Survey crews map farmland, quarries and building sites from the air. They seldom have a strip to land on, and multicopters cover too little ground on one charge. They need a VTOL fixed-wing survey drone. It takes off and lands vertically on a small clear patch, flies its lines on a wing, and carries a camera that looks straight down.

One person carries it, sets it up and changes its batteries in the field without tools. It works in light rain, dust and strong sun, also at high sites. The ground is uneven, so one corner may touch first. Batteries travel as cabin baggage and suit the crews' 14.4 V chargers.

The crews' usual camera weighs 507 g. Its body is 113 x 65 x 38 mm, with a lens 64 mm across that stands out 36 mm. It has a 1/4-20 tripod thread, an ISO 518 shoe and a 5 V, 12 W USB supply.

This is a premium product. The maker is a small aircraft firm with machine, sheet, plastics and electronics workshops, and suppliers for castings, mouldings, composites, extrusions, springs and circuit boards.

| Target | Value |
|---|---|
| Yearly volume | 300 |
| Payload | up to 0.8 kg |
| Take-off mass, full payload | 4.5 kg at most |
| Time in the air | 45 min at a 15 m/s cruise |
| Energy of each battery | under 100 Wh |
| Supply | 14.4 V, 1,400 W peak |
| Packed size, loose pieces stowed alongside | 1,400 x 750 x 150 mm at most |
| Flight load | 4 g |
| Landing load | 2 g, on any one corner |
| Wind while standing | stays upright at 8 m/s |
| Protection | IP54 |

# The design

### What hovering, cruising and landing demand

At 4.5 kg the aircraft weighs 44 N. A 4 g pull-up puts 177 N on the wing, and a 2 g landing puts 88 N on whatever touches first.

Twelve 18650 cells hold 12 x 3.6 V x 2.3 Ah = 99 Wh, just under the baggage limit. Four in series and three in parallel give 14.4 V. Two such packs hold 199 Wh. I keep 15% back and spend 30 Wh on two minutes of hover at 900 W, which leaves 139 Wh, or 194 W for 43 minutes. At a lift-to-drag ratio of 8, cruise takes 5.5 N x 15 m/s = 83 W, so about 166 W through a half-efficient drive, plus some 22 W for camera, electronics and servos. That barely closes, so nothing may ride along idle in cruise.

### The whole aircraft tilts

Separate lifting propellers are the safe choice. But a motor, propeller and controller for 22 N weigh about 0.21 kg. Four half-size sets and a fifth for cruise come to 0.5 kg against 0.4 kg for two full sets, before booms and their drag. Tilting the motors needs two more drives in the thrust path.

I choose a tail-sitter: two fixed propellers lift it in hover and pull it in cruise. Elevons in their wash give pitch and roll, and unequal thrust swings it in the plane of the wing. The price is a tall aircraft that stands broadside to the wind.

### Two propellers, 330 mm across

Each disc of 0.0855 m² needs 225 W ideally for 22 N, and about 320 W at the shaft. At 7,000 rpm that is 0.44 N m. The motor is rated at 0.45 N m, with 0.62 N m peak, which gives about 30 N. A 250 mm propeller would need a third more power. At 305 mm from the centreline the blades pass about 36 mm clear of the pod.

A bracket of 1.5 mm aluminium sheet, cut and bent as a cross, holds each motor with six M3 screws to a printed nylon block in the wing's stub. A 12 mm carbon tube joins both blocks through the pod.

### A light wing at 300 a year

Hand-laid glass skins would be stronger, but 600 half shells a year would each hold a mould through a cure. I vacuum-form 0.7 mm ABS over plugs, with sides that lean 4° so that it releases. Moulded foam lattices back most of the wing's thin sheet. The symmetrical section lets one core fit either wing.

Bending goes into two carbon strips, 6 x 1 mm, on a routed phenolic web. At the pod's edge the outer wing's lift gives about 18 N m at 4 g. Over 33 mm between strips that is 550 N, or 90 MPa with no relief from the wing's own weight; pultruded carbon stands several times that.

### Batteries in the nose, or it won't fly

A tailless wing needs its centre of mass ahead of its neutral point, which I estimate at 410 to 425 mm above the ground. With 1.2 kg of batteries in the nose the centre of mass comes to about 437 mm. That lead of 12 to 27 mm is to be tested. Batteries at the main spar, 245 mm lower, would move it down by 1.2 x 245 / 4.3 = 68 mm, behind the neutral point.

The packs stand in a printed tray under a nose cover held by magnets. One quarter-turn clamp holds both. Each feeds the power board through its own ideal diode, so neither charges the other.

### Elevons that move through 35 degrees

Each elevon has 0.073 m² and a mean chord of 0.14 m. At 18 m/s and a moment coefficient of 0.1, which suits the small angles of cruise, its hinge moment is 198 Pa x 0.073 x 0.14 x 0.1 = 0.2 N m. The servo gives 0.6 N m rated and 1.1 N m peak through an arm and a horn of 20 mm each, so the elevon follows it one to one. Full deflection at speed takes more and is to be tested. Wing and elevon are bevelled by 19° each, which leaves 38° for the 35° of travel.

Four moulded nylon hinges a side turn on one 2 mm carbon rod. The servo sits inside the wing, out of the airflow, in a well that keeps rain from the structure.

### Camera and electronics behind one hatch

The camera hangs by its tripod thread in a printed cradle on rails between the pod's side frames, and gets 5 V x 2.4 A = 12 W. Its lens looks out of a round swelling in the belly, whose rim stands 9.5 mm beyond the lens. The electronics box sits on the same rails. Both come out through a hatch in the back with two turn buttons.

### Standing on its tail

Two 7 mm carbon rods at the wing tips and a flat triangular stand under the pod reach the ground, all on 2 mm of rubber. The stand reaches 388 mm each way and would spoil packing, so it snaps into the tail and pulls off by hand.

In an 8 m/s wind the 0.56 m² side catches 39 Pa x 0.56 x 1.2 = 26 N at about 300 mm, or 7.9 N m. The empty aircraft resists with 36 N x 0.33 m = 12 N m about the line between two feet.

### Keeping rain out and letting air move

Sponge gaskets at nose, hatch and controller covers are squeezed by 30%. The two large ones press sideways, so they don't lift their covers. Air shut between skins would blister them in sun or at height, so the foam has notches that lead to the pod and a vent in its tail. The elevons vent through their own drains.

### How the pieces are made

Printed nylon suits the frames, rails and trays: they have many bosses and need no tools at 300 a year. Flat ribs and frames are routed and tabbed together. Moulds pay for hinge halves, 2,400 of each kind a year, and for battery cases and tip ribs, 600 each. Seals and flat covers are cut from sheet.

### Cables, assembly and service

Motor supply leads run ahead of the main spar, and servo leads behind it. The power board's cables have slack loops, so the tray lifts out through the nose with its board.

The belly shell is the jig. Skeleton, cores, tail and battery deck are bonded into it, then the wing cables go in and the back shell closes it. Elevons, servos, motors, electronics and camera follow, all removable. A motor comes off with its bracket's six screws, once the controller cover is open and its plug is pulled; the plug passes through a 14 mm duct. An elevon comes off after its tip leg, hinge rod and pushrod pin.

### Check against the brief

None of the changes called for below is in the model that follows yet; the take-off mass and the packs hold up its release.

- **Volume:** met; no process here needs more than 300 sets to make sense. Cost: not costed.
- **Payload, 0.8 kg:** to be tested. At sea level about 60 N of peak thrust faces 45 N; thin air at high sites and the mounting are unproven.
- **Take-off mass, 4.5 kg:** missed. 3.7 kg and 0.8 kg use up the limit, and about 100 g of cables come on top. With the usual camera it is about 4.3 kg. About 100 g, and whatever stronger packs add, must come out of the printed pieces, whose strength is then to be tested.
- **45 min at 15 m/s:** to be tested; the sum above has almost no margin.
- **Battery energy:** met, 99 Wh each. The UN 38.3 tests for air travel are still to be done. The voltage suits the crews' chargers; a lead to their plug isn't in the model yet.
- **14.4 V, 1,400 W:** missed. That is 97 A, or 117 A at 12 V; the packs give 70 A continuously and 96 A for seconds, so they must be stronger.
- **Packed size:** met, 1,250 x 680 x 128 mm with the stand off and the propellers turned along the wing. The stand, 12 mm thick, lies flat on it: 140 mm.
- **4 g in flight:** to be tested. The spar strips stand it; bonds and skins are unproven.
- **2 g on one corner:** to be tested. If its foot can slide, a leg of moist glass-filled nylon would buckle at π² x 6,000 MPa x 118 mm⁴ / (2 x 230 mm)² = 33 N, short of 88 N. So each leg is a 7 mm carbon rod, which at 120,000 MPa stands 20 x 33 = 660 N; the tip rib's hold on it, also against a gripping sole's 0.7 x 88 = 62 N sideways, is to be tested. The stand's thin skins reach about 30 MPa and are to be tested.
- **8 m/s wind:** met against tipping on level ground, 12 N m against 7.9; the lean that uneven ground may give it is to be worked out. It slides where friction is below 26 / 36 = 0.7, so on most hard ground it needs a tether or ballast, still to be designed. Its four feet have rubber soles for this, whose grip on dry, dusty and wet ground is to be tested.
- **Set-up and battery change without tools:** met; stand, nose cover and battery clamp work by hand, and one person can carry 4.6 kg.
- **IP54:** to be tested.
- **Strong sun:** open; the heat of cells, electronics and thin ABS has yet to be calculated.

There are three more weak spots, all still open. Hover uses nearly all of the motors' rated torque; thin air doesn't raise it, but the motors must turn faster and are cooled less, which leaves little for high sites. The crews must say how high these lie, so that the motor can be sized for them. One pack can't carry a hover, which draws about 63 A against its 60 A fuse, so if the other fails, the aircraft can fall on someone. Everything from each pack's cells to its diode must carry a hover until the aircraft has landed. On a nearly empty pack that is 900 W / 12 V = 75 A, and 75 A / √0.82 = 83 A in the thinner air at 2,000 m; it is to be tested and may add weight. The stand's latch should let go at 25 to 40 N, an estimate that needs a test.

design.py (build123d, millimetres) builds the pieces and their assembly, and ends with product, the parts list, where each made piece names the folder of its shop programs. Its other words: bodies: what moves as one, the first standing still; joins: how the copies of a body hold; joints: a tree, each at 0 in the pose drawn; loops: pins that close a linkage; cables: drawn only; order: each copy with the way it comes from, and how far; show: about six seconds of the product at work; yearly: how many are made in a year; spec: the ratings, loads, sizes and flows of such a product; drives: what moves each axis; tools: tool points with their payload; balances: it walks, flies, swims or balances. Part 1 of 4:

FILE: design.py
"""Tail-sitter survey drone: a flying wing with two propellers and two elevons. x runs along the span, z from tail to nose, the belly faces -y."""
import cmath
import functools
import math
from bisect import bisect

from build123d import *

SPAN, HEIGHT, DEPTH = 1250, 680, 120
SKIN, BOND, SEAM, DRAFT = 0.7, 0.15, 0.08, 4
LINING = SKIN + BOND
MOULD_DRAFT = 0.5
PLY, SLOT, TAB = 1.5, 1.7, 6

# Wing: rows of (x, size)
LEADING_EDGE = [(90, 536), (110, 524), (130, 517), (160, 514), (240, 513), (305, 510), (375, 505), (470, 496), (520, 488), (565, 477), (600, 465), (640, 447)]
HALF_THICK = [(90, 23), (110, 20.5), (130, 18.5), (160, 17.5), (400, 14.2), (640, 11)]  # symmetrical section
HALF_AT_HINGE = [(90, 8.5), (640, 5.2)]
WING_STATIONS = [92, 104, 118, 134, 154, 180, 215, 260, 305, 350, 395, 440, 480, 520, 555, 585, 610, 632]
TIP_X, TIP_JOINT, TIP_SPIGOT, ROOT_BLEND, STUB_BLEND = 612, 0.2, 5, 6, 4
HINGE_Z, SLIT, BEVEL, THROW = 227, 1.5, 19, 35
HINGE_X = (141, 292, 439, 554)
HINGE_W, KNUCKLE_D, PIN_D, LEAF_T, LEAF_REACH, TANG_W = 22, 6, 2, 3, 8.5, 12
FORK_KNUCKLES, TONGUE_KNUCKLES = [(2.9 - HINGE_W / 2, 5.8), (HINGE_W / 2 - 2.9, 5.8)], [(0, 9.6)]  # place, width: 0.4 of end play a side, where the tangs have 0.1
HINGE_BORE, HINGE_PIN_X = PIN_D + 0.1, 103.5
NOTCH_W, NOTCH_DEPTH, NOTCH_R = 24.4, 3.6, 1.5

# Pod and stubs: rows of (z, half width, half depth)
POD = [(10, 64, 17), (60, 73, 25), (120, 84, 35), (176, 93, 44), (250, 103, 50), (330, 108, 50), (420, 111, 50), (490, 111, 50), (550, 108, 49), (612, 100, 45)]
POD_R, BACK_Y = 22, 50
TAIL_Z, TAIL_CAP, NOSE_Z, NOSE_WALL, NOSE_GAP = 22, 4, 602, 0.8, 0.3
LENS_Z, LENS_D, SWELL_R = 411, 88, 74
LENS_Y = DEPTH - BACK_Y
MOTOR_X, STUB_TOP, STUB_R, STUB_W, STUB_Y = 305, 519.3, 8, 25, 24
STUB = [(412, 20, 10), (436, 24, 18), (468, STUB_W, STUB_Y), (500, STUB_W, STUB_Y), (524, STUB_W, STUB_Y)]

# Elevon: rows of (x, z) along the trailing edge
TRAILING_EDGE = [(60, 49), (130, 50), (210, 54), (305, 62), (390, 77), (440, 91), (490, 111), (535, 134), (570, 157), (595, 180), (616, 207)]
ELEVON_STATIONS = [66, 120, 175, 230, 285, 340, 390, 435, 475, 510, 540, 565, 586, 602, 614]
ELEVON_ROOT, ELEVON_RAKE, ELEVON_TIP = 105, 9.3, 609
ELEVON_RIBS, ELEVON_RIB_W, ELEVON_RIM = range(137, 590, 45), 6, 8
ELEVON_VENT_LIFT, ELEVON_DRAIN = 20, (100, 61)  # vents above the cells' floors; x and z of the drain
ELEVON_SKIN, WEDGE, EDGE_R = 0.4, 1.7, [(60, 2.1), (420, 2.1), (616, 3.2)]  # a blunt trailing edge

# Skeleton
SPAR_Z, SPAR_END, CAP_W, CAP_T = 352, TIP_X + TIP_JOINT - TIP_SPIGOT - 0.1, 6, 1
SPAR_ROOT, SPAR_STATIONS = 120, (135, 160, 230, 305, 420, 520, SPAR_END)
REAR_Z = HINGE_Z + LEAF_REACH + 0.1
FRAME_X, FRAME_END, TAIL_FRAME_Z = 84, 530, 171
BEAM_Z, BEAM_Y, BEAM_DEPTH = 524, 41, 14
ROOT_RIB_X, MOTOR_RIB_X, MOTOR_RIB_END = 160, MOTOR_X + PLY + 0.1, 463
CORE_RIBS, CORE_BAR, CORE_RIM, CORE_DRAFT = range(249, 610, 88), 5, 12, 1.5
REAR_BARS, NOSE_BAR = (274, 312), 400
VENT_R, VENT_DEPTH, VENT_L = 2.5, 2, 16
EDGE_STRIP, EDGE_STRIP_Z, STRAP_W, STRAP_T, STRAP_WEB = (128, 274), 501, 14, 0.9, 3.8
PLUG_X, PLUG_T = 118, 5
TUBE_Z, TUBE_D, TUBE_BORE = 486, 12, 11
HARD_POINT_Y, INSERT_D, INSERT_DEPTH, LAP_END = STUB_Y - LINING + 0.05, 4, 8.5, -98  # a hard point's bond line takes up the tolerance of the shells
DUCT, DUCT_D, DUCT_TOP, STUB_SEAL_T = (-14.7, 14), 14, -16, 6
PEG_D, PEG_SLOT, RAIL_PEGS, SHELF_PEGS = 3, 4, (300, 430), (-40, 40)
WIDE_HOLE = 3.1  # M2.5 to ISO 273 coarse, where two sintered pieces meet on a long pattern
DIPOLE_X, DIPOLE_Z = 469, 329

# Propeller drives; heights on bracket and hard point count from the motor's seat
MOTOR_Z, MOTOR_D, MOTOR_H, PROP_SEAT = 543.5, 48, 29.5, 33.5
BLOCK_H, BLOCK_R = 24, 10
BRACKET_T, BRACKET_WEB, BRACKET_BORE, LEAD_NOTCH = 1.5, (46, 44), 10, 10
TONGUE_Y, TONGUE_W, TONGUE_R, TONGUE_TAPER = STUB_Y + 0.1, 32, 8, -28
BRACKET_SCREWS, TONGUE_SLOTS, TONGUE_SLOT = (-30.5, -72), (-12, -41), (16, 3)
TONGUE_END = -77  # the blank is 200 long
EAR_X, EAR_W, EAR_SCREW = STUB_W + 0.1, 12, -18
MOTOR_HOLES = [(9.5, 0), (0, 12.5), (-9.5, 0), (0, -12.5)]
BEARING_Z = (2, 20)
PROP_D, PROP_PITCH, HUB_H, PROP_TURNS = 330, 165, 8, (-48, 49)
BLADE = [(6, 12, 5.5), (20, 17, 4.6), (40, 26, 3.6), (65, 30, 3), (100, 27, 2.4), (135, 20, 1.8), (157, 12, 1.3), (PROP_D / 2, 5, 0.9)]  # radius, chord, thickness

# Elevon drives and wing bays
SERVO_X, SERVO_Y, SERVO_Z, ARM = 222, 2, 285, 20
ROD_X, CLEVIS_L, CLEVIS_GRIP, ROD_L = SERVO_X + 5, 20, 5.05, 30
SERVO_LUGS = [(-9, -11), (-9, 27), (-36, 8)]
HORN_T, HORN_FRONT, HORN_BACK, HORN_END = 2, -(LEAF_REACH + 0.1 + PLY + 0.1), -36, -70
COVER, COVER_R, COVER_HOLES, COVER_LIP = (66, 62), 5, (57, 53), 1.1
SERVO_BAY, SERVO_COVER_T, ARM_SLOT, SERVO_WELL, DRAIN_D = (208, 293), 1, (27, 4.5), (59, 55), 2.5
GROMMET_X, GROMMET_Z, GROMMET_D = SERVO_BAY[0] - 30.1, SERVO_Z + 18, 9
CONTROLLER_BAY, CONTROLLER_COVER_T, CONTROLLER_HOLES, SPREADER_HOLES = (240, 405), 1, 40, (52, 48)
MOTOR_SOCKET = (0, -8, -17)  # the mouth, on the speed controller

# Hatch, camera and electronics
HATCH, HATCH_Z, HATCH_R, HATCH_T, HATCH_GAP, HATCH_LEDGE = (146, 216), 364, 12, 0.8, 0.3, 2.5
GRIP, GRIP_Y = (30, 2), 86
TURN_BUTTON, BUTTON_T, BUTTON_BOSS, BUTTON_Y, WASHER_T = (30, 10), 2.5, (8, 8), HATCH[1] / 2 + 8, 0.5
GASKET_W, GASKET_T, GASKET_GAP, POST_R = 4, 3, 2.1, 3.5  # every gasket is squeezed by 30%
RAIL_Y, RAIL_X, RAIL_FLANGE = -27, 59, 10
BOX, BOX_Z, BOX_H, BOX_WALL, BOX_LUG, BOARD_SEAT, LID_WELL = (104, 84), 306, 31, 1, 26, 6, 2.4
SOCKET_X, SOCKET_BAY = 45, (24, 60)
CRADLE_LUG, CAMERA_Y, CAMERA_FOOT, CAMERA_TOP = 41, -24.5, 33, -32
BOARD_T = 1.6
CARRIER, CARRIER_HOLES = (100, 80), (90, 70)
AUTOPILOT_X, AUTOPILOT_HOLES = -17, 30
MODULES, MODULE_HOLES, MODULE_LIFT = [(21, 16), (21, -16)], [(-13, -10), (13, 10)], 10
CARRIER_SOCKETS = {"power": (-1, -21), "servo rail": (-1, -6), "left controller": (-1, 3.5), "left servo": (-1, 12.5), "compass": (-1, 24),
                   "airspeed": (1, -22), "right controller": (1, -11), "right servo": (1, 0), "receiver": (1, 11), "distance": (1, 22)}  # edge, place along it
SHELF_Y, SHELF_Z = 22, 198
SENSOR_X, SENSOR_Z, SENSOR_HOLES, SENSOR_EAR = 36, TAIL_Z + 8.6, 31, 1.5
SENSOR, SENSOR_WAY, SENSOR_SEAL_T = (24, 17, 12), (10, 7), 1.5
AIR_SENSOR, STATIC_PORT = (31, 458), (40, 488)

# Batteries and their bay, as far forward as the nose allows, to bring the centre of mass ahead of the neutral point
PACK, PACK_X, PACK_Z, PACK_WALL = (80, 60.5, 75), 44.5, 560, 1.2
PACK_TOP = PACK_Z + PACK[2]
CELL_D, CELL_L, CELL_PITCH, SEPARATOR_T = 18.4, 65, 18.5, 0.4
GROUP_PITCH = CELL_PITCH + SEPARATOR_T
CELL_BLOCK = (3 * GROUP_PITCH + CELL_D, 2 * CELL_PITCH + CELL_D)
PACK_BOARD, PACK_BOARD_Z, PAD_T, SIDE_PAD = (76, 56), 4.9, 1, (48, 16, 1.5)
HANDLE, HANDLE_T, HANDLE_BAR = (46, 19), 3, 5
STRIP_T, STRIP_W, STRIP_TAB, STRIP_R, STRIP_DROP, STRIP_X = 0.3, 8, 14, 0.5, 3.6, 5.4
CELL_Z = PACK_BOARD_Z + BOARD_T + PAD_T + STRIP_T
CONTACTS = [(-GROUP_PITCH, CELL_PITCH / 2), (GROUP_PITCH, CELL_PITCH / 2)]
SIGNALS, WAKE_BUTTON = [(-21, -23), (-16, -23)], (20, -21)  # the signal contacts are data and enable
PACK_POSTS = [(0, -CELL_PITCH / 2), (0, CELL_PITCH / 2)]
TAPS = (1.2 - GROUP_PITCH, -2.9, 1.2 + GROUP_PITCH)  # where the balance leads enter the board
TAB_X = 1.5 * GROUP_PITCH + STRIP_X - 0.3  # a tab lies against the outer wall of its slot
GAUGE_LAMPS = [(x, -23) for x in range(-10, 11, 5)]
BAY_FLOOR, DECK_Z, MAGNET_X = 1.2, NOSE_Z - 1, 91.5
COAMING_Z, COAMING_IN, TRAY_HOLES, TRAY_LUG_T = NOSE_Z + 7, 3.2, (2 * PACK_X, 72.4), 3
CLAMP, CLAMP_Y, CLAMP_T = (28, 7.6), -20, 7.5
POWER, POWER_Z, POWER_HOLES = (160, 64), PACK_Z - 7, (100, 54)
POWER_SOCKETS, XT60_X, XT60_Y = {"power": (-34, 26), "servo rail": (0, 26), "camera": (30, 26)}, 73, -8
PITOT_D, PITOT_L, PITOT_COLLAR, PITOT_SEAL_T = 4, 140, (7.8, 2), 2
PITOT_SEAT = HEIGHT - NOSE_WALL - 0.75 * PITOT_SEAL_T - PITOT_COLLAR[1]

# Stands
LEG_X, LEG_D, LEG_SOCKET, FERRULE_D, FERRULE_END, FERRULE_HEAD, FERRULE_L = 618.5, 7, 40, 12, 10, 10, 30
SOLE_T = 2  # rubber under all four feet, which end so far above the ground
LEG_SEAT = HINGE_Z + 3
LEG_SCREW_X, LEG_SCREW_Z = SPAN / 2 - 1.8, LEG_SEAT + LEG_SOCKET - 8
STAND_REACH, STAND_TOP, STAND_ARCH, STAND_TOE, STAND_FOOT = 388, 165, 8, 5, 345
STAND_CORE, STAND_SKIN, YOKE_W = 6, 0.3, 11
STAND_HOLES = [(105, 69, 96), (192, 48, 62), (248, 35, 38), (288, 25, 24)]  # y, z, diameter, in the core
STAND_VENT_D = 1.5
STAND_EAR, STAND_PRONG, PRONG_ROOT, PRONG_TIP = 100, 200, 4, 1  # yoke and feet taper out between the skins
GUIDE_Z, GUIDE_Y, GUIDE_PEG, GUIDE_BORE = 176, 50.5, 4, 7
LATCH_W, LATCH_L, BARB, BARB_BACK, BARB_LEAD = 20, 34, 1.6, 55, 8
KEEL_Z = TAIL_Z + LATCH_L + BARB_LEAD + 2.5

ALONG_X = Rot(0, 90, 0)
ALONG_Y = Rot(-90, 0, 0)  # a piece's +z turned toward the back
TURNED = Rot(0, 0, 180)
FLIPPED = Rot(180, 0, 0)
BASE = (Align.CENTER, Align.CENTER, Align.MIN)
HANGING = (Align.CENTER, Align.CENTER, Align.MAX)
SIDES = (-1, 1)


def sin(angle):
    return math.sin(math.radians(angle))


def cos(angle):
    return math.cos(math.radians(angle))


def tan(angle):
    return math.tan(math.radians(angle))


def steps(start, end, count):
    return [start + (end - start) * k / count for k in range(count + 1)]


def corners(size):
    return [(i * size[0] / 2, j * size[1] / 2) for i in SIDES for j in SIDES]


def grown(size, by):
    return size[0] + 2 * by, size[1] + 2 * by


# ---------------------------------------------------------------- lines of the airframe

def fair(table, s, column=1):
    """The value at s on a fair curve through a table's rows, which never overshoots them."""
    at, value = [row[0] for row in table], [row[column] for row in table]
    rates = [(v - u) / (b - a) for a, b, u, v in zip(at, at[1:], value, value[1:])]
    slopes = [rates[0], *(2 * p * q / (p + q) if p * q > 0 else 0 for p, q in zip(rates, rates[1:])), rates[-1]]
    k = min(max(bisect(at, s) - 1, 0), len(rates) - 1)
    step = at[k + 1] - at[k]
    t = (s - at[k]) / step
    return (1 + 2 * t) * (1 - t) ** 2 * value[k] + t * (1 - t) ** 2 * step * slopes[k] + t * t * (3 - 2 * t) * value[k + 1] + t * t * (t - 1) * step * slopes[k + 1]


def across(table, s, wall, column=1):
    """What a wall measures in a section, where the table's curve runs at a slant."""
    return wall * math.hypot(1, (fair(table, s + 0.01, column) - fair(table, s, column)) / 0.01)


def naca(u):
    """Thickness along the chord of a NACA four-digit section, 1 at its thickest."""
    return 2.969 * math.sqrt(u) - 1.26 * u - 3.516 * u**2 + 2.843 * u**3 - 1.015 * u**4


def wing_curve(x, t):
    """The wing's half section at x, as z + y j. t: 0 to 1 from the leading edge aft, 1 to 2 the corner, then the hinge bevel."""
    front, thick, rear = fair(LEADING_EDGE, x), fair(HALF_THICK, x), fair(HALF_AT_HINGE, x)
    chord, fixed, corner = front - HINGE_Z - SLIT - rear * tan(BEVEL), 0.78, 2.5

    def surface(v):
        y = math.copysign(thick * naca(fixed * v * v) + (rear - thick * naca(fixed)) * v**4, v)
        return complex(front - chord * v * v - tan(DRAFT) * y * (1 - v * v), y)

    end, down = math.sqrt(1 - corner / chord), corner * complex(-sin(BEVEL), -cos(BEVEL))
    if t <= 1:
        return surface(t * end)
    if t <= 2:
        return surface(end) * (2 - t) ** 2 + surface(1) * (1 - (2 - t) ** 2) + down * (t - 1) ** 2
    return surface(1) + down * (t - 1)


def wing_point(x, t, wall):
    """The point of the section that lies a wall inside the surface."""
    e = 0.001
    way = wing_curve(x, t + e) - wing_curve(x, t - e)
    normal = 1j * way / abs(way)
    slope = ((wing_curve(x + e, t) - wing_curve(x - e, t)) / (2 * e) / normal).real
    return wing_curve(x, t) + normal * wall * math.hypot(1, slope)


def wing_height(x, z, wall=LINING):
    """Half the wing's thickness at a place, less a wall."""
    low, high = 0, 1
    for _ in range(30):
        t = (low + high) / 2
        low, high = (t, high) if wing_point(x, t, wall).real > z else (low, t)
    return wing_point(x, t, wall).imag


def section(runs, below, place):
    """A face from runs of points (across + height j) that begin and end with a straight line.
    It is the half above the parting, carried on to a depth below it, or with below = None both halves."""
    def reach(p, q):
        return p + (q - p) * (p.imag + (below or 0)) / (p.imag - q.imag)

    def edge(run, *ways):
        if len(run) == 2:
            return Edge.make_line(*map(place, run))
        ends = [place(way / abs(way) * abs(q - p)) - place(0j) for way, (p, q) in zip(ways, (run[:2], run[-2:]))]
        return Edge.make_spline([place(p) for p in run], ends, parameters=list(range(len(run))), scale=False)

    meetings = [b[1] - b[0] if len(b) == 2 else a[-1] - a[-2] for a, b in zip(runs, runs[1:])]
    runs = [[reach(runs[0][1], runs[0][0]), runs[0][1]], *runs[1:-1], [runs[-1][0], reach(*runs[-1])]]
    half = [row for row in zip(runs, [1, *meetings], [*meetings, 1]) if abs(row[0][0] - row[0][-1]) > 1e-3]
    rest = [([runs[-1][-1], runs[0][0]],)] if below else [([p.conjugate() for p in run[::-1]], -last.conjugate(), -first.conjugate()) for run, first, last in half[::-1]]
    return Face(Wire([edge(*row) for row in half + rest]))


def rounded(outline, radius):
    """The runs of an open outline whose corners are rounded."""
    runs, start = [], outline[0]
    for a, b, c in zip(outline, outline[1:], outline[2:]):
        way, turn = (b - a) / abs(b - a), cmath.phase((c - b) / (b - a))
        first = b - way * radius * math.tan(turn / 2)
        arc = [first + 1j * way * radius * (1 - cmath.exp(1j * t)) for t in steps(0, turn, 6)]
        runs += [[start, first], arc]
        start = arc[-1]
    return [*runs, [start, outline[-1]]]


def wing_section(x, wall, below=None):
    top = [complex(wing_point(x, 0, wall).real, 0), *(wing_point(x, t, wall) for t in steps(0, 1, 14)[1:])]
    corner = [top[-1], *(wing_point(x, t, wall) for t in steps(1, 2, 4)[1:])]
    runs = [[top[0] + complex(tan(DRAFT), -1), top[0]], top, corner, [corner[-1], wing_point(x, 3, wall)]]
    return section(runs, below, lambda p: Vector(x, p.imag, p.real))


def box_section(z, half_w, half_d, radius, below=None, x=0):
    """A rounded rectangle across z whose sides lean in from the parting."""
    shoulder = half_w - half_d * tan(DRAFT)
    outline = [complex(half_w, 0), complex(shoulder, half_d), complex(-shoulder, half_d), complex(-half_w, 0)]
    return section(rounded(outline, radius), below, lambda p: Vector(x + p.real, p.imag, z))


def box_outline(half_w, half_d, radius):
    """The same rounded rectangle with true arcs, for a piece that is cut from sheet."""
    shoulder = half_w - half_d * tan(DRAFT)
    with BuildSketch(mode=Mode.PRIVATE) as outline:
        Polygon((half_w, 0), (shoulder, half_d), (-shoulder, half_d), (-half_w, 0), (-shoulder, -half_d), (shoulder, -half_d), align=None)
        fillet([corner for corner in outline.vertices() if abs(corner.Y) > 1], radius)
    return outline.sketch


def box_sizes(table, radius, z, wall):
    half_w, half_d = fair(table, z), fair(table, z, 2)
    return half_w - across(table, z, wall), half_d - across(table, z, wall, 2), min(radius, 0.62 * half_d) - wall


def pod_section(z, wall, below=None):
    return box_section(z, *box_sizes(POD, POD_R, z, wall), below)


def pod_height(x, z, wall=LINING):
    """Half the pod's depth at a place, less a wall."""
    half_w, half_d, radius = box_sizes(POD, POD_R, z, wall)
    flat = half_w - (half_d - radius) * tan(DRAFT) - radius / cos(DRAFT)
    return half_d - radius + math.sqrt(radius**2 - max(x - flat, 0) ** 2)


def elevon_section(x, wall, below=None):
    """Drawn out along z where the trailing edge runs at a slant, so that this edge stays round."""
    slant = across(TRAILING_EDGE, x, 1)
    front, rear = HINGE_Z - SLIT - wall / cos(BEVEL), fair(TRAILING_EDGE, x) + slant * wall
    thick = elevon_height(x, front, wall) / (1 + tan(WEDGE) * tan(BEVEL))
    thin = elevon_height(x, rear, wall) / (1 - tan(WEDGE) * slant * tan(3 * DRAFT))
    outline = [complex((front - rear) / slant, 0), complex((front - rear - thick * tan(BEVEL)) / slant, thick), complex(thin * tan(3 * DRAFT), thin), 0j]
    return section(rounded(outline, fair(EDGE_R, x) - wall), below, lambda p: Vector(x, p.imag, rear + slant * p.real))


def elevon_height(x, z, wall):
    """Half the thickness of the elevon, a wedge with flat faces, less a wall."""
    return fair(HALF_AT_HINGE, x) - (HINGE_Z - z) * tan(WEDGE) - wall


def above(y):
    return Solid.make_box(SPAN, DEPTH, 2 * HEIGHT, Plane((0, y, -HEIGHT / 2)))


@functools.cache
def airframe(wall, below):
    """The back half of wing, pod and stubs as one body, a wall inside the skin. It runs on past the parting and the open ends."""
    wing = Solid.make_loft([wing_section(x, wall, below + 1).wire() for x in WING_STATIONS])
    stub = Solid.make_loft([box_section(z, *box_sizes(STUB, STUB_R, z, wall), below + 1, MOTOR_X).wire() for z in steps(STUB[0][0], STUB[-1][0], 10)])
    pod = Solid.make_loft([pod_section(z, wall, below + 1).wire() for z in steps(POD[0][0], POD[-1][0], 30)])
    with BuildPart() as body:
        add(wing & above(-below))
        for joining, blend in ((pod, ROOT_BLEND), (stub, STUB_BLEND)):
            add(joining & above(-below))
            fillet([edge for edge in body.edges(Select.NEW) if edge.center().Y > 0.01 - below], blend + wall)
        mirror(about=Plane.YZ)
    return body.part


@functools.cache
def swelling(wall):
    """The round swelling about the lens, on the same side as the body above."""
    with BuildPart() as body:
        with BuildSketch(Plane.XY.offset(LENS_Z)):
            with BuildLine():
                foot = RadiusArc((SWELL_R + 6, BACK_Y - 0.4), (SWELL_R - 4, BACK_Y + 3.6), 16)
                crown = TangentArc(foot @ 1, (LENS_D / 2 - 2, LENS_Y + 0.5), tangent=foot % 1)
                Polyline(crown @ 1, (0, LENS_Y + 0.5), (0, 30), (SWELL_R + 6, 30), foot @ 0)
            make_face()
            if wall:
                offset(amount=-wall, kind=Kind.INTERSECTION)
            split(bisect_by=Plane.YZ.offset(5))
            with Locations((0, 30 + wall)):
                Rectangle(10, LENS_Y + 0.5 - 30 - 2 * wall, align=Align.MIN)
        revolve(axis=Axis((0, 0, LENS_Z), (0, 1, 0)))
    return body.part


@functools.cache
def belly(wall, below):
    return airframe(wall, below) + swelling(wall)


@functools.cache
def elevon(wall, below):
    """The back half of the right elevon, a wall inside its skin."""
    root = Plane((ELEVON_ROOT + wall, 0, HINGE_Z), z_dir=(cos(ELEVON_RAKE), -tan(DRAFT), -sin(ELEVON_RAKE)))
    tip = Plane((ELEVON_TIP - wall, 0, 0), z_dir=(-1, -tan(DRAFT), 0))
    with BuildPart() as body:
        loft([elevon_section(x, wall, below) for x in ELEVON_STATIONS])
        for end in (root, tip):
            split(bisect_by=end)
    return body.part


def nose(wall, below=0):
    """The dome ahead of the seam, a wall inside its skin."""
    half_w, half_d, _ = box_sizes(POD, POD_R, NOSE_Z, 0)
    height, lead, last = HEIGHT - NOSE_Z, 5, 85
    sections = []
    for angle in steps(lead - below, last, 12):
        z = NOSE_Z + (height - wall) * (sin(angle) - sin(lead)) / (sin(last) - sin(lead))
        fullness = cos(angle) / cos(lead)
        w, d = (half_w - wall) * fullness, (half_d - wall) * fullness**0.8
        sections.append(box_section(z, w, d, (POD_R - wall) * fullness**0.55))
    return Solid.make_loft([s.wire() for s in sections])


def wing_room(x, wall=LINING):
    """The inside of the wing round a bay."""
    return Solid.make_loft([wing_section(s, wall).wire() for s in steps(x - 45, x + 45, 3)])


def skin_plane(x, z):
    """The plane that lies on the wing's back over a bay, on either side; its y runs aft."""
    dx, dz = COVER[0] / 3, COVER[1] / 3
    rise_x = (wing_height(abs(x + dx), z, 0) - wing_height(abs(x - dx), z, 0)) / (2 * dx)
    rise_z = (wing_height(abs(x), z + dz, 0) - wing_height(abs(x), z - dz, 0)) / (2 * dz)
    y = (wing_height(abs(x), z + dz, 0) + wing_height(abs(x), z - dz, 0)) / 2
    return Plane((x, y, z), x_dir=(1, rise_x, 0), z_dir=(-rise_x, 1, -rise_z))


def plan(y=0):
    """A sketch plane with x and z as its axes; it extrudes toward the belly."""
    return Plane.XZ.offset(-y)


def mirrored(shape, side):
    return shape if side > 0 else shape.mirror(Plane.YZ)


# ---------------------------------------------------------------- shells and covers

SHELL_HOLES = {  # diameter, height of the skin, places
    "screws of the motor brackets": (3.4, STUB_Y, [(side * MOTOR_X, MOTOR_Z + z) for side in SIDES for z in BRACKET_SCREWS]),
    "peg of the stand guide": (GUIDE_PEG + 0.2, fair(POD, GUIDE_Z, 2), [(0, GUIDE_Z)]),
}
BACK_HOLES = SHELL_HOLES | {"static port": (3.4, BACK_Y, [STATIC_PORT])}
POD_OPENINGS = [(0, HATCH_Z, grown(HATCH, HATCH_GAP), HATCH_R + HATCH_GAP), *((0, HATCH_Z + side * BUTTON_Y, grown(BUTTON_BOSS, BOND), 3.1 + BOND) for side in SIDES)]
BAY_OPENINGS = [(side * x, z, grown(COVER, COVER_LIP + BOND), COVER_R + COVER_LIP + BOND) for side in SIDES for x, z in (SERVO_BAY, CONTROLLER_BAY)]


def half_shell(body, holes, lens=False, openings=()):
    with BuildPart() as shell:
        add(body(0, 2))
        add(body(SKIN, 6), mode=Mode.SUBTRACT)
        with Locations((0, SEAM, TAIL_Z + TAIL_CAP)):
            Box(2 * TIP_X, DEPTH, DECK_Z - 0.1 - TAIL_Z - TAIL_CAP, align=(Align.CENTER, Align.MIN, Align.MIN), mode=Mode.INTERSECT)
        with BuildSketch(plan(DEPTH)):
            with Locations([(side * MOTOR_X, STUB_TOP + 5) for side in SIDES]):
                Rectangle(70, 10)
            with Locations([(side * x, HINGE_Z) for side in SIDES for x in HINGE_X]):
                RectangleRounded(NOTCH_W, 2 * NOTCH_DEPTH, NOTCH_R)
            for d, _, places in [*holes.values(), *[(LENS_D, LENS_Y, [(0, LENS_Z)])] * lens]:
                with Locations(places):
                    Circle(d / 2)
            for x, z, size, radius in openings:
                with Locations((x, z)):
                    RectangleRounded(*size, radius)
        extrude(amount=DEPTH, mode=Mode.SUBTRACT)
    return shell.part


def make_belly_shell():
    return half_shell(belly, SHELL_HOLES, lens=True)


def make_back_shell():
    return half_shell(airframe, BACK_HOLES, openings=POD_OPENINGS + BAY_OPENINGS)  # hatch and bays


def make_nose_cover():
    with BuildPart() as dome:
        add(nose(0, 2))
        add(nose(NOSE_WALL, 4), mode=Mode.SUBTRACT)
        split(bisect_by=Plane.XY.offset(NOSE_Z + NOSE_GAP))
        Cylinder(PITOT_D / 2 + 0.25, HEIGHT + 1, align=BASE, mode=Mode.SUBTRACT)  # mouth of the pitot tube
    return dome.part


def seam_outline(inward, z=0):
    """The pod's outline at the nose's seam, set in by so much."""
    return Plane.XY.offset(z) * box_outline(*(size - inward for size in box_sizes(POD, POD_R, NOSE_Z, 0)))


def make_nose_rim():
    """Its bore slides over the deck's coaming and squeezes the seal; two lugs carry the magnets."""
    low, bore = NOSE_Z + NOSE_GAP, COAMING_IN - 0.3
    with BuildPart() as rim:
        extrude(seam_outline(0, low), amount=COAMING_Z - low, dir=(0, 0, 1))
        extrude(seam_outline(bore, low), amount=COAMING_Z - low, dir=(0, 0, 1), mode=Mode.SUBTRACT)
        chamfer(rim.faces().sort_by(Axis.Z)[0].inner_wires()[0].edges(), 0.8)
        with BuildSketch(Plane.XY.offset(COAMING_Z)):
            with Locations([(side * (MAGNET_X + 10), 0) for side in SIDES]):
                SlotCenterToCenter(20, 10)
        extrude(amount=4.2)
        add(nose(NOSE_WALL + BOND, 6), mode=Mode.INTERSECT)
        with Locations([(side * MAGNET_X, 0, COAMING_Z) for side in SIDES]):
            Cylinder(3.05, 3, align=BASE, mode=Mode.SUBTRACT)
    return rim.part


def make_nose_seal():  # lies in the coaming's groove
    seat = COAMING_IN - 0.3 + GASKET_GAP
    with BuildPart() as seal:
        extrude(seam_outline(seat - GASKET_T), amount=GASKET_W, dir=(0, 0, 1))
        extrude(seam_outline(seat), amount=GASKET_W, dir=(0, 0, 1), mode=Mode.SUBTRACT)
    return seal.part


def cover(size, radius, thickness, holes, slot=None):
    with BuildPart() as plate:
        with BuildSketch():
            RectangleRounded(*size, radius)
            with Locations(holes):
                Circle(1.4, mode=Mode.SUBTRACT)
            if slot:
                with Locations(slot):
                    SlotOverall(*ARM_SLOT, rotation=90, mode=Mode.SUBTRACT)
                with Locations((0, (SERVO_WELL[1] - DRAIN_D) / 2)):
                    Circle(DRAIN_D / 2, mode=Mode.SUBTRACT)
        extrude(amount=thickness)
    return plate.part


def band(size, radius, outer, inner):
    """A ring that follows a rounded rectangle, between two distances from its edge."""
    with BuildSketch(mode=Mode.PRIVATE) as ring:
        RectangleRounded(*grown(size, outer), radius + outer)
        RectangleRounded(*grown(size, inner), radius + inner, mode=Mode.SUBTRACT)
    return ring.sketch


BUTTON_PLACES = [(0, side * BUTTON_Y) for side in SIDES]
BUTTON_SEAT, HATCH_SEAL_Z, HATCH_COLLAR = HATCH_T + 0.1, -1.8, 7


def make_hatch():
    with BuildPart() as hatch:
        with BuildSketch():
            RectangleRounded(*HATCH, HATCH_R)
            with Locations([(0, side * GRIP_Y) for side in SIDES]):
                SlotOverall(*grown(GRIP, BOND), mode=Mode.SUBTRACT)
        extrude(amount=HATCH_T)
    return hatch.part


def make_hatch_rim():  # z = 0 is the underside of the hatch
    """A ribbed spigot with a groove for the gasket, which presses sideways and so doesn't lift the hatch; two grips stand through the hatch."""
    land, groove = -HATCH_LEDGE - 0.3, -HATCH_LEDGE - GASKET_GAP
    inside = grown(HATCH, groove)
    with BuildPart() as rim:
        extrude(band(HATCH, HATCH_R, land, groove - 0.9), amount=-HATCH_COLLAR)
        chamfer(rim.faces().sort_by(Axis.Z)[0].outer_wire().edges(), 0.4)
        with BuildSketch(Plane.XY.offset(HATCH_SEAL_Z + 0.2)):
            add(band(HATCH, HATCH_R, 0, groove))
        extrude(amount=-GASKET_W - 0.4, mode=Mode.SUBTRACT)
        with BuildSketch():
            Rectangle(1, inside[1] - 1)
            with GridLocations(1, 2 * GRIP_Y / 3, 1, 4):
                Rectangle(inside[0] - 1, 1)
        extrude(amount=-4)
        with BuildSketch(Plane.XY.offset(-1)):
            with Locations([(0, side * GRIP_Y) for side in SIDES]):
                SlotOverall(*grown(GRIP, 2))
        extrude(amount=1)
        with BuildSketch():
            with Locations([(0, side * GRIP_Y) for side in SIDES]):
                SlotOverall(*GRIP)
        extrude(amount=HATCH_T + 6)
    return rim.part


def make_hatch_gasket():
    groove = -HATCH_LEDGE - GASKET_GAP
    with BuildPart() as ring:
        extrude(band(HATCH, HATCH_R, groove + GASKET_T, groove), amount=GASKET_W)
    return ring.part


def make_hatch_frame():  # z = 0 is the seat of the hatch
    """A flange for the skin and a collar for the gasket. The bosses of the turn buttons stand through the skin and locate it."""
    with BuildPart() as frame:
        with BuildSketch():
            add(band(HATCH, HATCH_R, 5, -HATCH_LEDGE))
            with Locations(BUTTON_PLACES):
                RectangleRounded(24, 14, 5)
        extrude(amount=-1.2)
        extrude(band(HATCH, HATCH_R, 1.2 - HATCH_LEDGE, -HATCH_LEDGE), amount=-HATCH_COLLAR)
        chamfer(frame.faces().sort_by(Axis.Z)[-1].inner_wires()[0].edges(), 0.8)
        with BuildSketch(Plane.XY.offset(BUTTON_SEAT)):
            with Locations(BUTTON_PLACES):
                RectangleRounded(*BUTTON_BOSS, 3.1)
        extrude(amount=-HATCH_COLLAR)
        with Locations([(0, side * (BUTTON_Y - 6), 0) for side in SIDES]):
            Box(1.2, 7, HATCH_COLLAR - BUTTON_SEAT, align=HANGING)
        with Locations([(x, y, BUTTON_SEAT) for x, y in BUTTON_PLACES]):
            Cylinder(1.75, 5.5, align=HANGING, mode=Mode.SUBTRACT)
    return frame.part


def make_turn_button():  # a quarter turn frees the hatch
    with BuildPart() as button:
        with BuildSketch():
            SlotOverall(*TURN_BUTTON, rotation=90)
        extrude(amount=BUTTON_T)
        chamfer(button.faces().sort_by(Axis.Z)[0].edges(), 0.6)
        with BuildSketch(Plane.XY.offset(BUTTON_T)):
            with Locations([(0, side * 9.5) for side in SIDES]):
                SlotOverall(10, 2.4, rotation=90)
        extrude(amount=3)
        Cylinder(1.6, BUTTON_T, align=BASE, mode=Mode.SUBTRACT)
    return button.part


def make_heat_spreader():  # the cover that carries a speed controller
    return cover(COVER, COVER_R, CONTROLLER_COVER_T, corners(SPREADER_HOLES) + [(side * CONTROLLER_HOLES / 2, 0) for side in SIDES])


def make_spreader_gasket():
    """A ring under the cover's edge that also runs round each screw's post."""
    with BuildPart() as ring:
        with BuildSketch():
            add(band(COVER, COVER_R, 0, -GASKET_W))
            with Locations(corners(SPREADER_HOLES)):
                Circle(POST_R + 2.5)
                Circle(POST_R + 0.1, mode=Mode.SUBTRACT)
        extrude(amount=GASKET_T)
    return ring.part


def cover_lip(seat, thickness):
    """Stands in the skin's opening round a cover, and locates the frame."""
    extrude(seat.offset(-0.5) * band(COVER, COVER_R, COVER_LIP, HATCH_GAP), amount=thickness + 0.5, dir=seat.z_dir)


@functools.cache
def make_right_controller_frame():
    """A flange for the skin, a ledge for the gasket, and posts with blind holes that end at the cover's seat."""
    seat, holes = skin_plane(*CONTROLLER_BAY).offset(-CONTROLLER_COVER_T), corners(SPREADER_HOLES)
    ledge = seat.offset(-GASKET_GAP)
    with BuildPart() as frame:
        for reach, low in ((1.5, -GASKET_GAP - 1.4), (5, -1.2)):
            with BuildSketch(seat.offset(low)):
                RectangleRounded(*grown(COVER, reach), COVER_R + reach)
            extrude(amount=3 - low)
        with BuildSketch(ledge):
            RectangleRounded(*grown(COVER, HATCH_GAP), COVER_R + HATCH_GAP)
        extrude(amount=10, mode=Mode.SUBTRACT)
        with BuildSketch(ledge):
            RectangleRounded(*grown(COVER, -GASKET_W - 0.5), COVER_R - GASKET_W)
            with Locations(holes):
                Circle(POST_R + 2.8, mode=Mode.SUBTRACT)
        extrude(amount=-2, mode=Mode.SUBTRACT)
        with Locations(seat), Locations(holes):
            Cylinder(POST_R, 6.5, align=HANGING)
            Cylinder(1.75, 5.5, align=HANGING, mode=Mode.SUBTRACT)
        add(wing_room(CONTROLLER_BAY[0]), mode=Mode.INTERSECT)
        cover_lip(seat, CONTROLLER_COVER_T)
    return frame.part


def make_left_controller_frame():
    return mirrored(make_right_controller_frame(), -1)


def make_servo_cover():  # turned over, it fits the other wing
    return cover(COVER, COVER_R, SERVO_COVER_T, corners(COVER_HOLES), (ROD_X - SERVO_BAY[0], SERVO_BAY[1] - SERVO_Z - 1))


@functools.cache
def make_right_servo_frame():
    """A well from skin to skin: water from the arm's slot stays out of the wing, and leaves by the cover's drain when the aircraft stands on its tail."""
    seat = skin_plane(*SERVO_BAY).offset(-SERVO_COVER_T)
    lugs = [(SERVO_X + x, SERVO_Z + z) for x, z in SERVO_LUGS]
    with BuildPart() as frame:
        with BuildSketch(seat.offset(-1.4)):
            RectangleRounded(*grown(COVER, 4), COVER_R + 4)
        extrude(amount=4)
        with BuildSketch(seat):
            RectangleRounded(*grown(SERVO_WELL, 1), 4)
        extrude(amount=-30)
        with BuildSketch(seat):
            RectangleRounded(*SERVO_WELL, 3)
        extrude(amount=40, both=True, mode=Mode.SUBTRACT)
        with BuildSketch(seat):
            RectangleRounded(*grown(COVER, HATCH_GAP), COVER_R + HATCH_GAP)
        extrude(amount=5, mode=Mode.SUBTRACT)
        with Locations(seat), Locations(corners(COVER_HOLES)):
            Cylinder(3.6, 6.5, align=HANGING)
            Cylinder(1.75, 5.5, align=HANGING, mode=Mode.SUBTRACT)
        with BuildSketch(plan(SERVO_Y - 1)):
            for (x, z), (dx, dz) in zip(lugs, ((0, -4), (0, 4), (-2.6, 0))):
                with Locations((x + dx, z + dz)):
                    RectangleRounded(6 + 2 * abs(dx), 6 + 2 * abs(dz), 1)
            with Locations(lugs):
                Circle(0.85, mode=Mode.SUBTRACT)
        extrude(amount=20)
        with Locations((GROMMET_X, SERVO_Y, GROMMET_Z)):
            Cylinder(GROMMET_D / 2, 6, rotation=(0, 90, 0), mode=Mode.SUBTRACT)
        add(wing_room(SERVO_BAY[0]), mode=Mode.INTERSECT)
        cover_lip(seat, SERVO_COVER_T)
    return frame.part


def make_left_servo_frame():
    return mirrored(make_right_servo_frame(), -1)


def make_stub_seal():  # a slit bung, squeezed by 28% between the three phase leads and the hard point's duct
    with BuildPart() as seal:
        with BuildSketch():
            Circle(DUCT_D / 2 + 0.5)
            Circle(3.2, mode=Mode.SUBTRACT)
            Rectangle(DUCT_D, 0.3, align=(Align.MIN, Align.CENTER), mode=Mode.SUBTRACT)
        extrude(amount=STUB_SEAL_T)
    return seal.part


def make_channel_plug():  # shuts the pod off from the wet channel between hinge notches and rear spar
    wall = SKIN + 0.05
    rim = [wing_point(PLUG_X + PLUG_T, t, wall) for t in (2, 1.5, 1)]
    apex = rim[0].real - rim[0].imag * tan(BEVEL)
    half = [*((p.real, p.imag) for p in rim), (REAR_Z, wing_height(PLUG_X + PLUG_T, REAR_Z, wall))]
    with BuildPart() as plug:
        with BuildSketch():
            Polygon(*((z, -y) for z, y in half), *half[::-1], (apex, 0), align=None)
        extrude(amount=PLUG_T)
    return plug.part


def make_sensor_seal():  # squeezed by a third round the way of the distance sensor's plug
    with BuildPart() as seal:
        with BuildSketch():
            RectangleRounded(*SENSOR[:2], 1)
            RectangleRounded(*SENSOR_WAY, 1, mode=Mode.SUBTRACT)
        extrude(amount=SENSOR_SEAL_T)
    return seal.part


def make_pitot_seal():  # squeezed by a quarter between the tube's collar and the nose cover
    return sleeve(PITOT_COLLAR[0], PITOT_D, PITOT_SEAL_T, BASE)


def make_lens_surround():
    rim, throat = LENS_D / 2 - 0.1, 34
    with BuildPart() as surround:
        with BuildSketch(Plane.XY.offset(LENS_Z)):
            Polygon((rim - 1.2, LENS_Y), (throat, 57), (throat, 53), (throat + 1.6, 53), (throat + 1.6, 50), (throat + 3, 50), (throat + 3, 54.4), (throat + 1.4, 56.5), (rim - 1.4, 66), (rim + 6, 64), (rim + 6, LENS_Y), align=None)
        revolve(axis=Axis((0, 0, LENS_Z), (0, 1, 0)))
        add(swelling(LINING) + Solid.make_cylinder(rim, LENS_Y, Plane((0, 0, LENS_Z), z_dir=(0, 1, 0))), mode=Mode.INTERSECT)
    return surround.part


def make_lens_seal():  # squeezed by 28% between its seat and the lens barrel
    return sleeve(72.4, 62.4, 3, BASE)


# ---------------------------------------------------------------- skeleton

def symmetric(points, curved=0):
    """A face on both sides of the sketch's x axis; the first points are joined by that many arcs, the others by lines."""
    def half(run):
        arcs = [Edge.make_three_point_arc(*run[2 * k:2 * k + 3]) for k in range(curved)]
        return arcs + [Edge.make_line(p, q) for p, q in zip(run[2 * curved:], run[2 * curved + 1:])]

    other = [(x, -y) for x, y in points]
    return Face(Wire([*half(points), Edge.make_line(points[-1], other[-1]), *half(other), Edge.make_line(other[0], points[0])]))


def spar_outline(heights):
    return symmetric([*((-x, y) for x, y in heights[::-1]), *heights])


def cap_height(x, z=SPAR_Z):
    """The outer face of a spar cap, which lies on the skin and runs straight through the pod."""
    return wing_height(max(abs(x), SPAR_ROOT), z)


def tab(x, way, y=0):
    """A tab that stands out from the edge at x into another sheet's slot, with reliefs for the cutter."""
    with Locations(Pos(x, y) * Rot(0, 0, 90 - 90 * way)):
        Rectangle(2 * (PLY + 0.1), TAB)
        with Locations([(0.55, side * (TAB / 2 + 0.55)) for side in SIDES]):
            Circle(SLOT / 2, mode=Mode.SUBTRACT)


def tab_slots(places, width=SLOT):
    """Round-ended slots in which a tab has 0.1 of play each way."""
    with Locations(places):
        SlotOverall(TAB + width / 2 + 0.3, width, rotation=90, mode=Mode.SUBTRACT)


def make_main_spar():
    """The web between two unbroken carbon caps, which carry the wing's bending: 70 MPa at 4 g."""
    ribs = (ROOT_RIB_X, MOTOR_RIB_X)
    with BuildPart() as spar:
        with BuildSketch():
            add(spar_outline([(x, cap_height(x) - CAP_T - 0.08) for x in (SPAR_ROOT, *SPAR_STATIONS)]))
            for x in range(20, 600, 36):
                if all(abs(x - other) > 18 for other in (FRAME_X, *ribs)):
                    with Locations((-x, 0), (x, 0)):
                        SlotOverall(29, 1.15 * cap_height(x), mode=Mode.SUBTRACT)
            tab_slots([(side * x, 0) for side in SIDES for x in ribs])
        extrude(amount=PLY)
    return spar.part


def make_spar_cap():
    """A straight strip, drawn as it lies on the web."""
    def strip(x):
        edges = [(cap_height(x, z), z) for z in (SPAR_Z - CAP_W / 2, SPAR_Z + CAP_W / 2)]
        return Face(Wire.make_polygon([(x, y, z) for y, z in edges] + [(x, y - CAP_T, z) for y, z in edges[::-1]]))

    with BuildPart() as cap:
        loft([strip(x) for x in sorted(side * x for side in SIDES for x in (SPAR_ROOT, *SPAR_STATIONS))], ruled=True)
    return cap.part


def tang_slots(places):
    with Locations([(x, 0) for x in places]):
        SlotOverall(TANG_W + 0.2, LEAF_T + 0.2, mode=Mode.SUBTRACT)


def make_rear_spar():
    edge = [(x, wing_height(x, REAR_Z)) for x in (110, 160, 305, 460, SPAR_END)]
    root = edge[0][1]
    lug = [(FRAME_X - 24, root), (FRAME_X - 5, 14), (FRAME_X + 5, 14), (FRAME_X + 19, root)]  # makes up for the side frame's slot
    with BuildPart() as spar:
        with BuildSketch():
            add(spar_outline(lug + edge))
            tang_slots([side * x for side in SIDES for x in HINGE_X])
            tab_slots([(side * FRAME_X, 0) for side in SIDES])
            with Locations([(x, 0) for x in SHELF_PEGS]):
                Circle(PEG_D / 2 + 0.1, mode=Mode.SUBTRACT)
        extrude(amount=PLY)
    return spar.part


def rib(x, stations, windows, tube):
    """A rib ahead of the main spar, with its corners cut back from the caps; its x is the airframe's z."""
    root = SPAR_Z + PLY / 2 + 0.1
    edge = [(z, wing_height(x + PLY / 2, z)) for z in (root + 4, *stations)]
    with BuildPart() as part:
        with BuildSketch():
            add(symmetric(edge[::-1] + [(root, edge[0][1] - 4)], len(stations) // 2))
            tab(root, -1)
            for z, length in windows:
                with Locations((z, 0)):
                    SlotOverall(length, wing_height(x, z) * 1.15, mode=Mode.SUBTRACT)
            if tube:
                with Locations((TUBE_Z, 0)):
                    Circle(TUBE_D / 2 + 0.1, mode=Mode.SUBTRACT)
        extrude(amount=PLY)
    return part.part


def make_root_rib():
    return rib(ROOT_RIB_X, (390, 420, 450, 475, 490, EDGE_STRIP_Z - 0.1), ((392, 58), (449, 44)), True)


def make_motor_rib():
    return rib(MOTOR_RIB_X, (390, 420, 442, MOTOR_RIB_END), ((382, 40), (424, 32)), False)


def core_window(*outline):
    """A window of a foam lattice, which widens from the parting."""
    with BuildSketch(plan()) as window:
        Polygon(*outline, align=None)
        fillet(window.vertices(), 3)
    return window.sketch


def vent(x, face, z, turn=0):
    """A round notch across a bar of foam, kept free of glue, through which a shut cell between the skins breathes."""
    with Locations((x, face + VENT_R - VENT_DEPTH, z)):
        Cylinder(VENT_R, VENT_L, rotation=(0, turn, 0), mode=Mode.SUBTRACT)


def lattice(start, end, low, high, windows, vents):
    """Foam that fills the wing between two stations and two heights, but for its windows. Its vents lead to the main spar and the servo's lead, and so to the pod."""
    with BuildPart() as core:
        loft([wing_section(x, LINING - 0.05) for x in (start, *(x for x in WING_STATIONS if start + 10 < x < end - 10), end)])
        with Locations((0, 0, low)):
            Box(SPAN, DEPTH, high - low, align=BASE, mode=Mode.INTERSECT)
        for window in windows:
            extrude(core_window(*window), amount=20, both=True, taper=-CORE_DRAFT, mode=Mode.SUBTRACT)
        for x, z in vents:
            vent(x, wing_height(x, z), z)
    return core.part


def between(places):
    """The gaps between bars that stand at these places."""
    return [(a + CORE_BAR / 2, b - CORE_BAR / 2) for a, b in zip(places, places[1:])]


def oblong(xs, zs):
    return (xs[0], zs[0]), (xs[1], zs[0]), (xs[1], zs[1]), (xs[0], zs[1])


def make_rear_core():
    """Ribs and bars between the spars, which leave no skin free over more than 35 mm, and a frame round the servo's well."""
    low, high = REAR_Z + PLY + 0.1, SPAR_Z - CAP_W / 2 - 0.1
    inner = SERVO_BAY[0] - COVER[0] / 2 - 5 - CORE_BAR / 2
    rims = [SERVO_BAY[1] + side * (COVER[1] / 2 + 5 + CORE_BAR / 2) for side in SIDES]
    rows = between((low - 10, *REAR_BARS, high + 10))
    windows = [oblong(xs, zs) for xs in between((PLUG_X - 10, inner)) + between(CORE_RIBS) for zs in rows]
    windows += [oblong(between((inner, CORE_RIBS[0]))[0], zs) for zs in between((low - 10, *rims, high + 10))]
    windows += [oblong((inner - 10, inner + 10), (GROMMET_Z - 6, GROMMET_Z + 5))]  # way of the servo's lead
    vents = [(SERVO_BAY[0], rims[0]), *((sum(xs) / 2, z) for xs in between(CORE_RIBS) for z in REAR_BARS)]
    return lattice(PLUG_X + PLUG_T, CORE_RIBS[-1] + CORE_BAR / 2, low, high, windows, vents)


def make_nose_core():
    """Ribs and bars ahead of the main spar. The shells meet on the front bar, each with a lap of 13."""
    ribs, low = CORE_RIBS[1:], SPAR_Z + CAP_W / 2 + 0.1
    windows = [oblong(xs, between((low - 10, NOSE_BAR))[0]) for xs in between(ribs)]
    windows += [((a, NOSE_BAR + CORE_BAR / 2), (b, NOSE_BAR + CORE_BAR / 2), *((x, fair(LEADING_EDGE, x) - CORE_RIM) for x in (b, a))) for a, b in between(ribs)]
    vents = [(sum(xs) / 2, NOSE_BAR) for xs in between(ribs)]
    return lattice(ribs[0] - CORE_BAR / 2, ribs[-1] + CORE_BAR / 2, low, HEIGHT, windows, vents)


def make_edge_strip():
    """Lines the leading edge between pod and stub, so that each shell laps on it by 14."""
    start, end = EDGE_STRIP
    stations = [x for x in WING_STATIONS if start + 10 < x < end - 10]
    with BuildPart() as strip:
        loft([wing_section(x, LINING) for x in (start, *stations, end)])
        loft([wing_section(x, LINING + STRAP_T) for x in (start - 1, *stations, end + 1)], mode=Mode.SUBTRACT)
        split(bisect_by=Plane.XY.offset(EDGE_STRIP_Z))
    return strip.part

def strap(low, high):
    """A T behind the seam on the pod's flank, on which each shell laps by 7."""
    def tee(z):
        flank = box_sizes(POD, POD_R, z, LINING)[0]
        edge = flank - STRAP_W / 2 * tan(DRAFT)
        half = [(edge, STRAP_W / 2), (edge - STRAP_T, STRAP_W / 2), (flank - STRAP_T, STRAP_T / 2), (flank - STRAP_WEB, STRAP_T / 2)]
        return Face(Wire.make_polygon([(flank, 0, z), *((x, y, z) for x, y in half), *((x, -y, z) for x, y in half[::-1])]))

    with BuildPart() as part:
        loft([tee(z) for z in steps(low, high, 8)])
    return part.part


def make_tail_strap():
    return strap(TAIL_Z + TAIL_CAP + 12, HINGE_Z - 7)


def make_nose_strap():
    return strap(FRAME_END, DECK_Z - 9.2)


def make_side_frame():
    """An I-shaped window slides along the capped spar and is bonded to its web. The frame takes the pegs of the bay rails and the tabs of the pod beams."""
    root, caps, neck = REAR_Z + PLY + 0.1, (CAP_W + 0.2, 2 * cap_height(0, SPAR_Z + CAP_W / 2) + 0.1), 15
    with BuildPart() as frame:
        with BuildSketch():
            add(symmetric([(z, pod_height(FRAME_X + PLY / 2, z)) for z in (root, 252, 275, 300, 330, 380, 490, FRAME_END)]))
            tab(root, -1)
            tab_slots([(BEAM_Z, side * BEAM_Y) for side in SIDES])
            with Locations((SPAR_Z, 0)):
                Rectangle(SLOT, caps[1], mode=Mode.SUBTRACT)
                with Locations([(0, side * (caps[1] + neck) / 4) for side in SIDES]):
                    RectangleRounded(caps[0], (caps[1] - neck) / 2, SLOT / 2, mode=Mode.SUBTRACT)
                with Locations(corners(grown(caps, -0.55))):
                    Circle(SLOT / 2, mode=Mode.SUBTRACT)
            with Locations((TUBE_Z, 0)):
                Circle(TUBE_D / 2 + 0.1, mode=Mode.SUBTRACT)
            with Locations((RAIL_PEGS[0], RAIL_Y - RAIL_FLANGE / 2)):
                Circle(PEG_D / 2 + 0.1, mode=Mode.SUBTRACT)
            with Locations((RAIL_PEGS[1], RAIL_Y - RAIL_FLANGE / 2)):
                SlotOverall(PEG_SLOT, PEG_D + 0.2, mode=Mode.SUBTRACT)
            for z, y, length, width in ((294, 7, 96, 67), (402, 8, 82, 69), (461, -6, 26, 56), (508, 0, 22, 72)):
                with Locations((z, y)):
                    RectangleRounded(length, width, 8, mode=Mode.SUBTRACT)
        extrude(amount=PLY)
    return frame.part


def make_pod_beam():
    """Spaces the side frames' front ends and backs the flat skin ahead of lens and hatch."""
    end, top = FRAME_X - PLY / 2 - 0.1, pod_height(FRAME_X, BEAM_Z + PLY / 2)
    with BuildPart() as beam:
        with BuildSketch():
            with Locations((0, top - BEAM_DEPTH / 2)):
                Rectangle(2 * end, BEAM_DEPTH)
                with GridLocations(31, 1, 5, 1):
                    SlotOverall(26, 6, mode=Mode.SUBTRACT)
            for side in SIDES:
                tab(side * end, side, BEAM_Y)
        extrude(amount=PLY)
    return beam.part


def make_tail_frame():
    """Its middle bar takes the thrust of the keel and of the middle stand's guides in a landing; its flanks are let in for the tail straps."""
    flank, reach = box_sizes(POD, POD_R, TAIL_FRAME_Z, LINING)[0], STRAP_W / 2 + 1
    floor = flank - STRAP_T - 0.02
    with BuildSketch() as notch:
        Polygon((floor, 0), (floor - reach * tan(DRAFT), -reach), (flank + 3, -reach), (flank + 3, reach), (floor - reach * tan(DRAFT), reach), align=None)
        fillet(notch.vertices().group_by(Axis.X)[0], SLOT / 2)
        with Locations((flank, 0)):
            SlotOverall(2 * STRAP_WEB + 1, SLOT)
    with BuildPart() as frame:
        with BuildSketch():
            add(box_outline(*box_sizes(POD, POD_R, TAIL_FRAME_Z, SKIN + 0.05)))
            tab_slots([(0, 0)])
            with Locations([(side * 45, 0) for side in SIDES]):
                RectangleRounded(74, 73, 16, mode=Mode.SUBTRACT)
            with PolarLocations(0, 2):
                add(notch.sketch, mode=Mode.SUBTRACT)
        extrude(amount=PLY)
    return frame.part


def make_tail_keel():
    """Halves the tail's flat skins and leads a landing's load from the tail block to the tail frame; its x is the airframe's z."""
    top = TAIL_FRAME_Z - 0.1
    with BuildPart() as keel:
        with BuildSketch():
            add(symmetric([(z, pod_height(0, z)) for z in steps(KEEL_Z, top, 6)]))
            tab(top, 1)
            for z, side in ((z, side) for z in (KEEL_Z + 27, top - 27) for side in SIDES):
                width = pod_height(0, z - 21) - 10
                with Locations((z, side * (4 + width / 2))):
                    RectangleRounded(42, width, 6, mode=Mode.SUBTRACT)
        extrude(amount=PLY)
    return keel.part


def make_cross_tube():
    with BuildPart() as tube:
        Cylinder(TUBE_D / 2, 2 * MOTOR_X + 20)
        Cylinder(TUBE_BORE / 2, 2 * MOTOR_X + 20, mode=Mode.SUBTRACT)
    return tube.part


BRACKET_SEATS = [(turn, TONGUE_Y, HARD_POINT_Y, z) for turn in (180, 0) for z in BRACKET_SCREWS] + [(turn, EAR_X, STUB_W, EAR_SCREW) for turn in (90, 270)]  # turn, bracket's face, insert's face, height


def make_hard_point():
    """The black block that closes a stub and carries the bracket. Inside the stub it goes on as an I-beam, which takes the cross tube and laps the motor rib."""
    low, hub, wall = BRACKET_SCREWS[1] - 5, TUBE_Z - MOTOR_Z, 1
    block, floor = (2 * STUB_W, 2 * STUB_Y), wall - BLOCK_H
    with BuildPart() as point:
        with BuildSketch(Plane.XY.offset(-BLOCK_H)):
            RectangleRounded(*block, BLOCK_R)
        extrude(amount=BLOCK_H - BRACKET_T)
        chamfer(point.faces().sort_by(Axis.Z)[-1].edges(), 1)
        for inward, height in ((wall, BLOCK_H - wall - BRACKET_T - 1.5), (4, BLOCK_H)):
            with BuildSketch(Plane.XY.offset(floor)):
                RectangleRounded(*grown(block, -inward), BLOCK_R - inward)
            extrude(amount=height, mode=Mode.SUBTRACT)
        with BuildSketch(Plane.XY.offset(-BLOCK_H)):  # spigot and beam
            add(box_outline(*box_sizes(STUB, STUB_R, STUB_TOP, LINING)))
            add(box_outline(*box_sizes(STUB, STUB_R, STUB_TOP, LINING + wall)), mode=Mode.SUBTRACT)
        extrude(amount=-10)
        with BuildSketch(Plane.XY.offset(-BLOCK_H)):
            Rectangle(PLY, 2 * HARD_POINT_Y)
            with Locations([(0, side * (HARD_POINT_Y - 0.7)) for side in SIDES]):
                Rectangle(15, 1.4)
        extrude(amount=low + BLOCK_H)
        with Locations((0, 0, low)):
            Box(PLY, 20, low - LAP_END, align=HANGING)
        with Locations(Pos(0, 0, hub) * ALONG_X):
            Cylinder(TUBE_D / 2 + 1.6, 15)
            Cylinder(TUBE_D / 2 + 0.1, 15, mode=Mode.SUBTRACT)
        with Locations([Rot(0, 0, turn) * Pos(0, face, z) * ALONG_Y for turn, _, face, z in BRACKET_SEATS]):
            Cylinder(INSERT_D, INSERT_DEPTH + 1, align=HANGING)
            Cylinder(INSERT_D / 2, INSERT_DEPTH, align=HANGING, mode=Mode.SUBTRACT)
        with Locations((*DUCT, floor)):  # the motor's plug passes here
            Cylinder(DUCT_D / 2 + 1.6, DUCT_TOP - floor, align=BASE)
            Cylinder(DUCT_D / 2, 2 * BLOCK_H, mode=Mode.SUBTRACT)
        with Locations(Pos(STUB_W, 11, floor + 1) * ALONG_X):
            Cylinder(1.2, 4, mode=Mode.SUBTRACT)  # drain
    return point.part


def leg_socket():
    """The room for a leg and its ferrule in the tip rib."""
    with BuildPart() as socket:
        with Locations((LEG_X, 0, LEG_SEAT)):
            Box(26, 20, 40, align=HANGING)
            Cone(LEG_D / 2 + 0.12, LEG_D / 2 + 0.03, LEG_SOCKET, align=BASE)
            Cone(LEG_D / 2 + 0.6, LEG_D / 2, 0.6, align=BASE)
            Box(LEG_D + 0.3, 2.8, LEG_SOCKET, align=BASE)  # flats at the mouths of the screw's holes
    return socket.part


def make_tip_rib():
    """Closes the wing and holds the leg; the spars butt on its spigot. Turned about z it fits the other tip."""
    start, end, wall = TIP_X + TIP_JOINT, SPAN / 2, LINING + 0.95
    inner, socket_end, floor = start - TIP_SPIGOT, LEG_SEAT + LEG_SOCKET + wall, end - 1.2

    def pocket(x, at, stations, thick):
        return Plane((x, 0, 0), x_dir=(0, 0, 1), z_dir=(1, 0, 0)) * symmetric([(z, wing_height(at, z, 0) - thick) for z in stations], (len(stations) - 1) // 2)

    with BuildPart() as tip:
        loft([wing_section(start, 0), wing_section(end - 1, 0.1), wing_section(end, 0.9)], ruled=True)
        loft([Pos(-TIP_SPIGOT, 0, 0) * wing_section(start, LINING + 0.02), wing_section(start, LINING - 0.06)], ruled=True)
        for stations in ((LEG_SEAT + 1.5, REAR_Z), (REAR_Z + PLY, 255, socket_end - 1.2)):
            extrude(pocket(inner, start, stations, wall), amount=TIP_SPIGOT + 1, dir=(1, 0, 0), taper=MOULD_DRAFT, mode=Mode.SUBTRACT)
        extrude(pocket(inner, start, (socket_end, 310, SPAR_Z - PLY / 2), wall), amount=floor - inner, dir=(1, 0, 0), taper=MOULD_DRAFT, mode=Mode.SUBTRACT)
        loft([pocket(x, at, [SPAR_Z + PLY / 2 + draft, *(fair(LEADING_EDGE, at) - back for back in (75, 45, 25, 12, 6, 2.4))], wall + draft / 2)
              for x, at, draft in ((inner, start, 0), (floor, floor, 0.2))], ruled=True, mode=Mode.SUBTRACT)
        with Locations(Pos(LEG_X, 0, LEG_SCREW_Z) * ALONG_X):  # the screw that holds the leg
            Cone(2.4, 2.6, LEG_X - inner - 1, align=HANGING)
            Cylinder(0.85, LEG_X - inner, align=HANGING, mode=Mode.SUBTRACT)
            Cylinder(1.3, end - LEG_X, align=BASE, mode=Mode.SUBTRACT)
            with Locations((0, 0, LEG_SCREW_X - LEG_X)):
                Cylinder(2.3, end - LEG_SCREW_X, align=BASE, mode=Mode.SUBTRACT)
        add(leg_socket(), mode=Mode.SUBTRACT)
    return tip.part
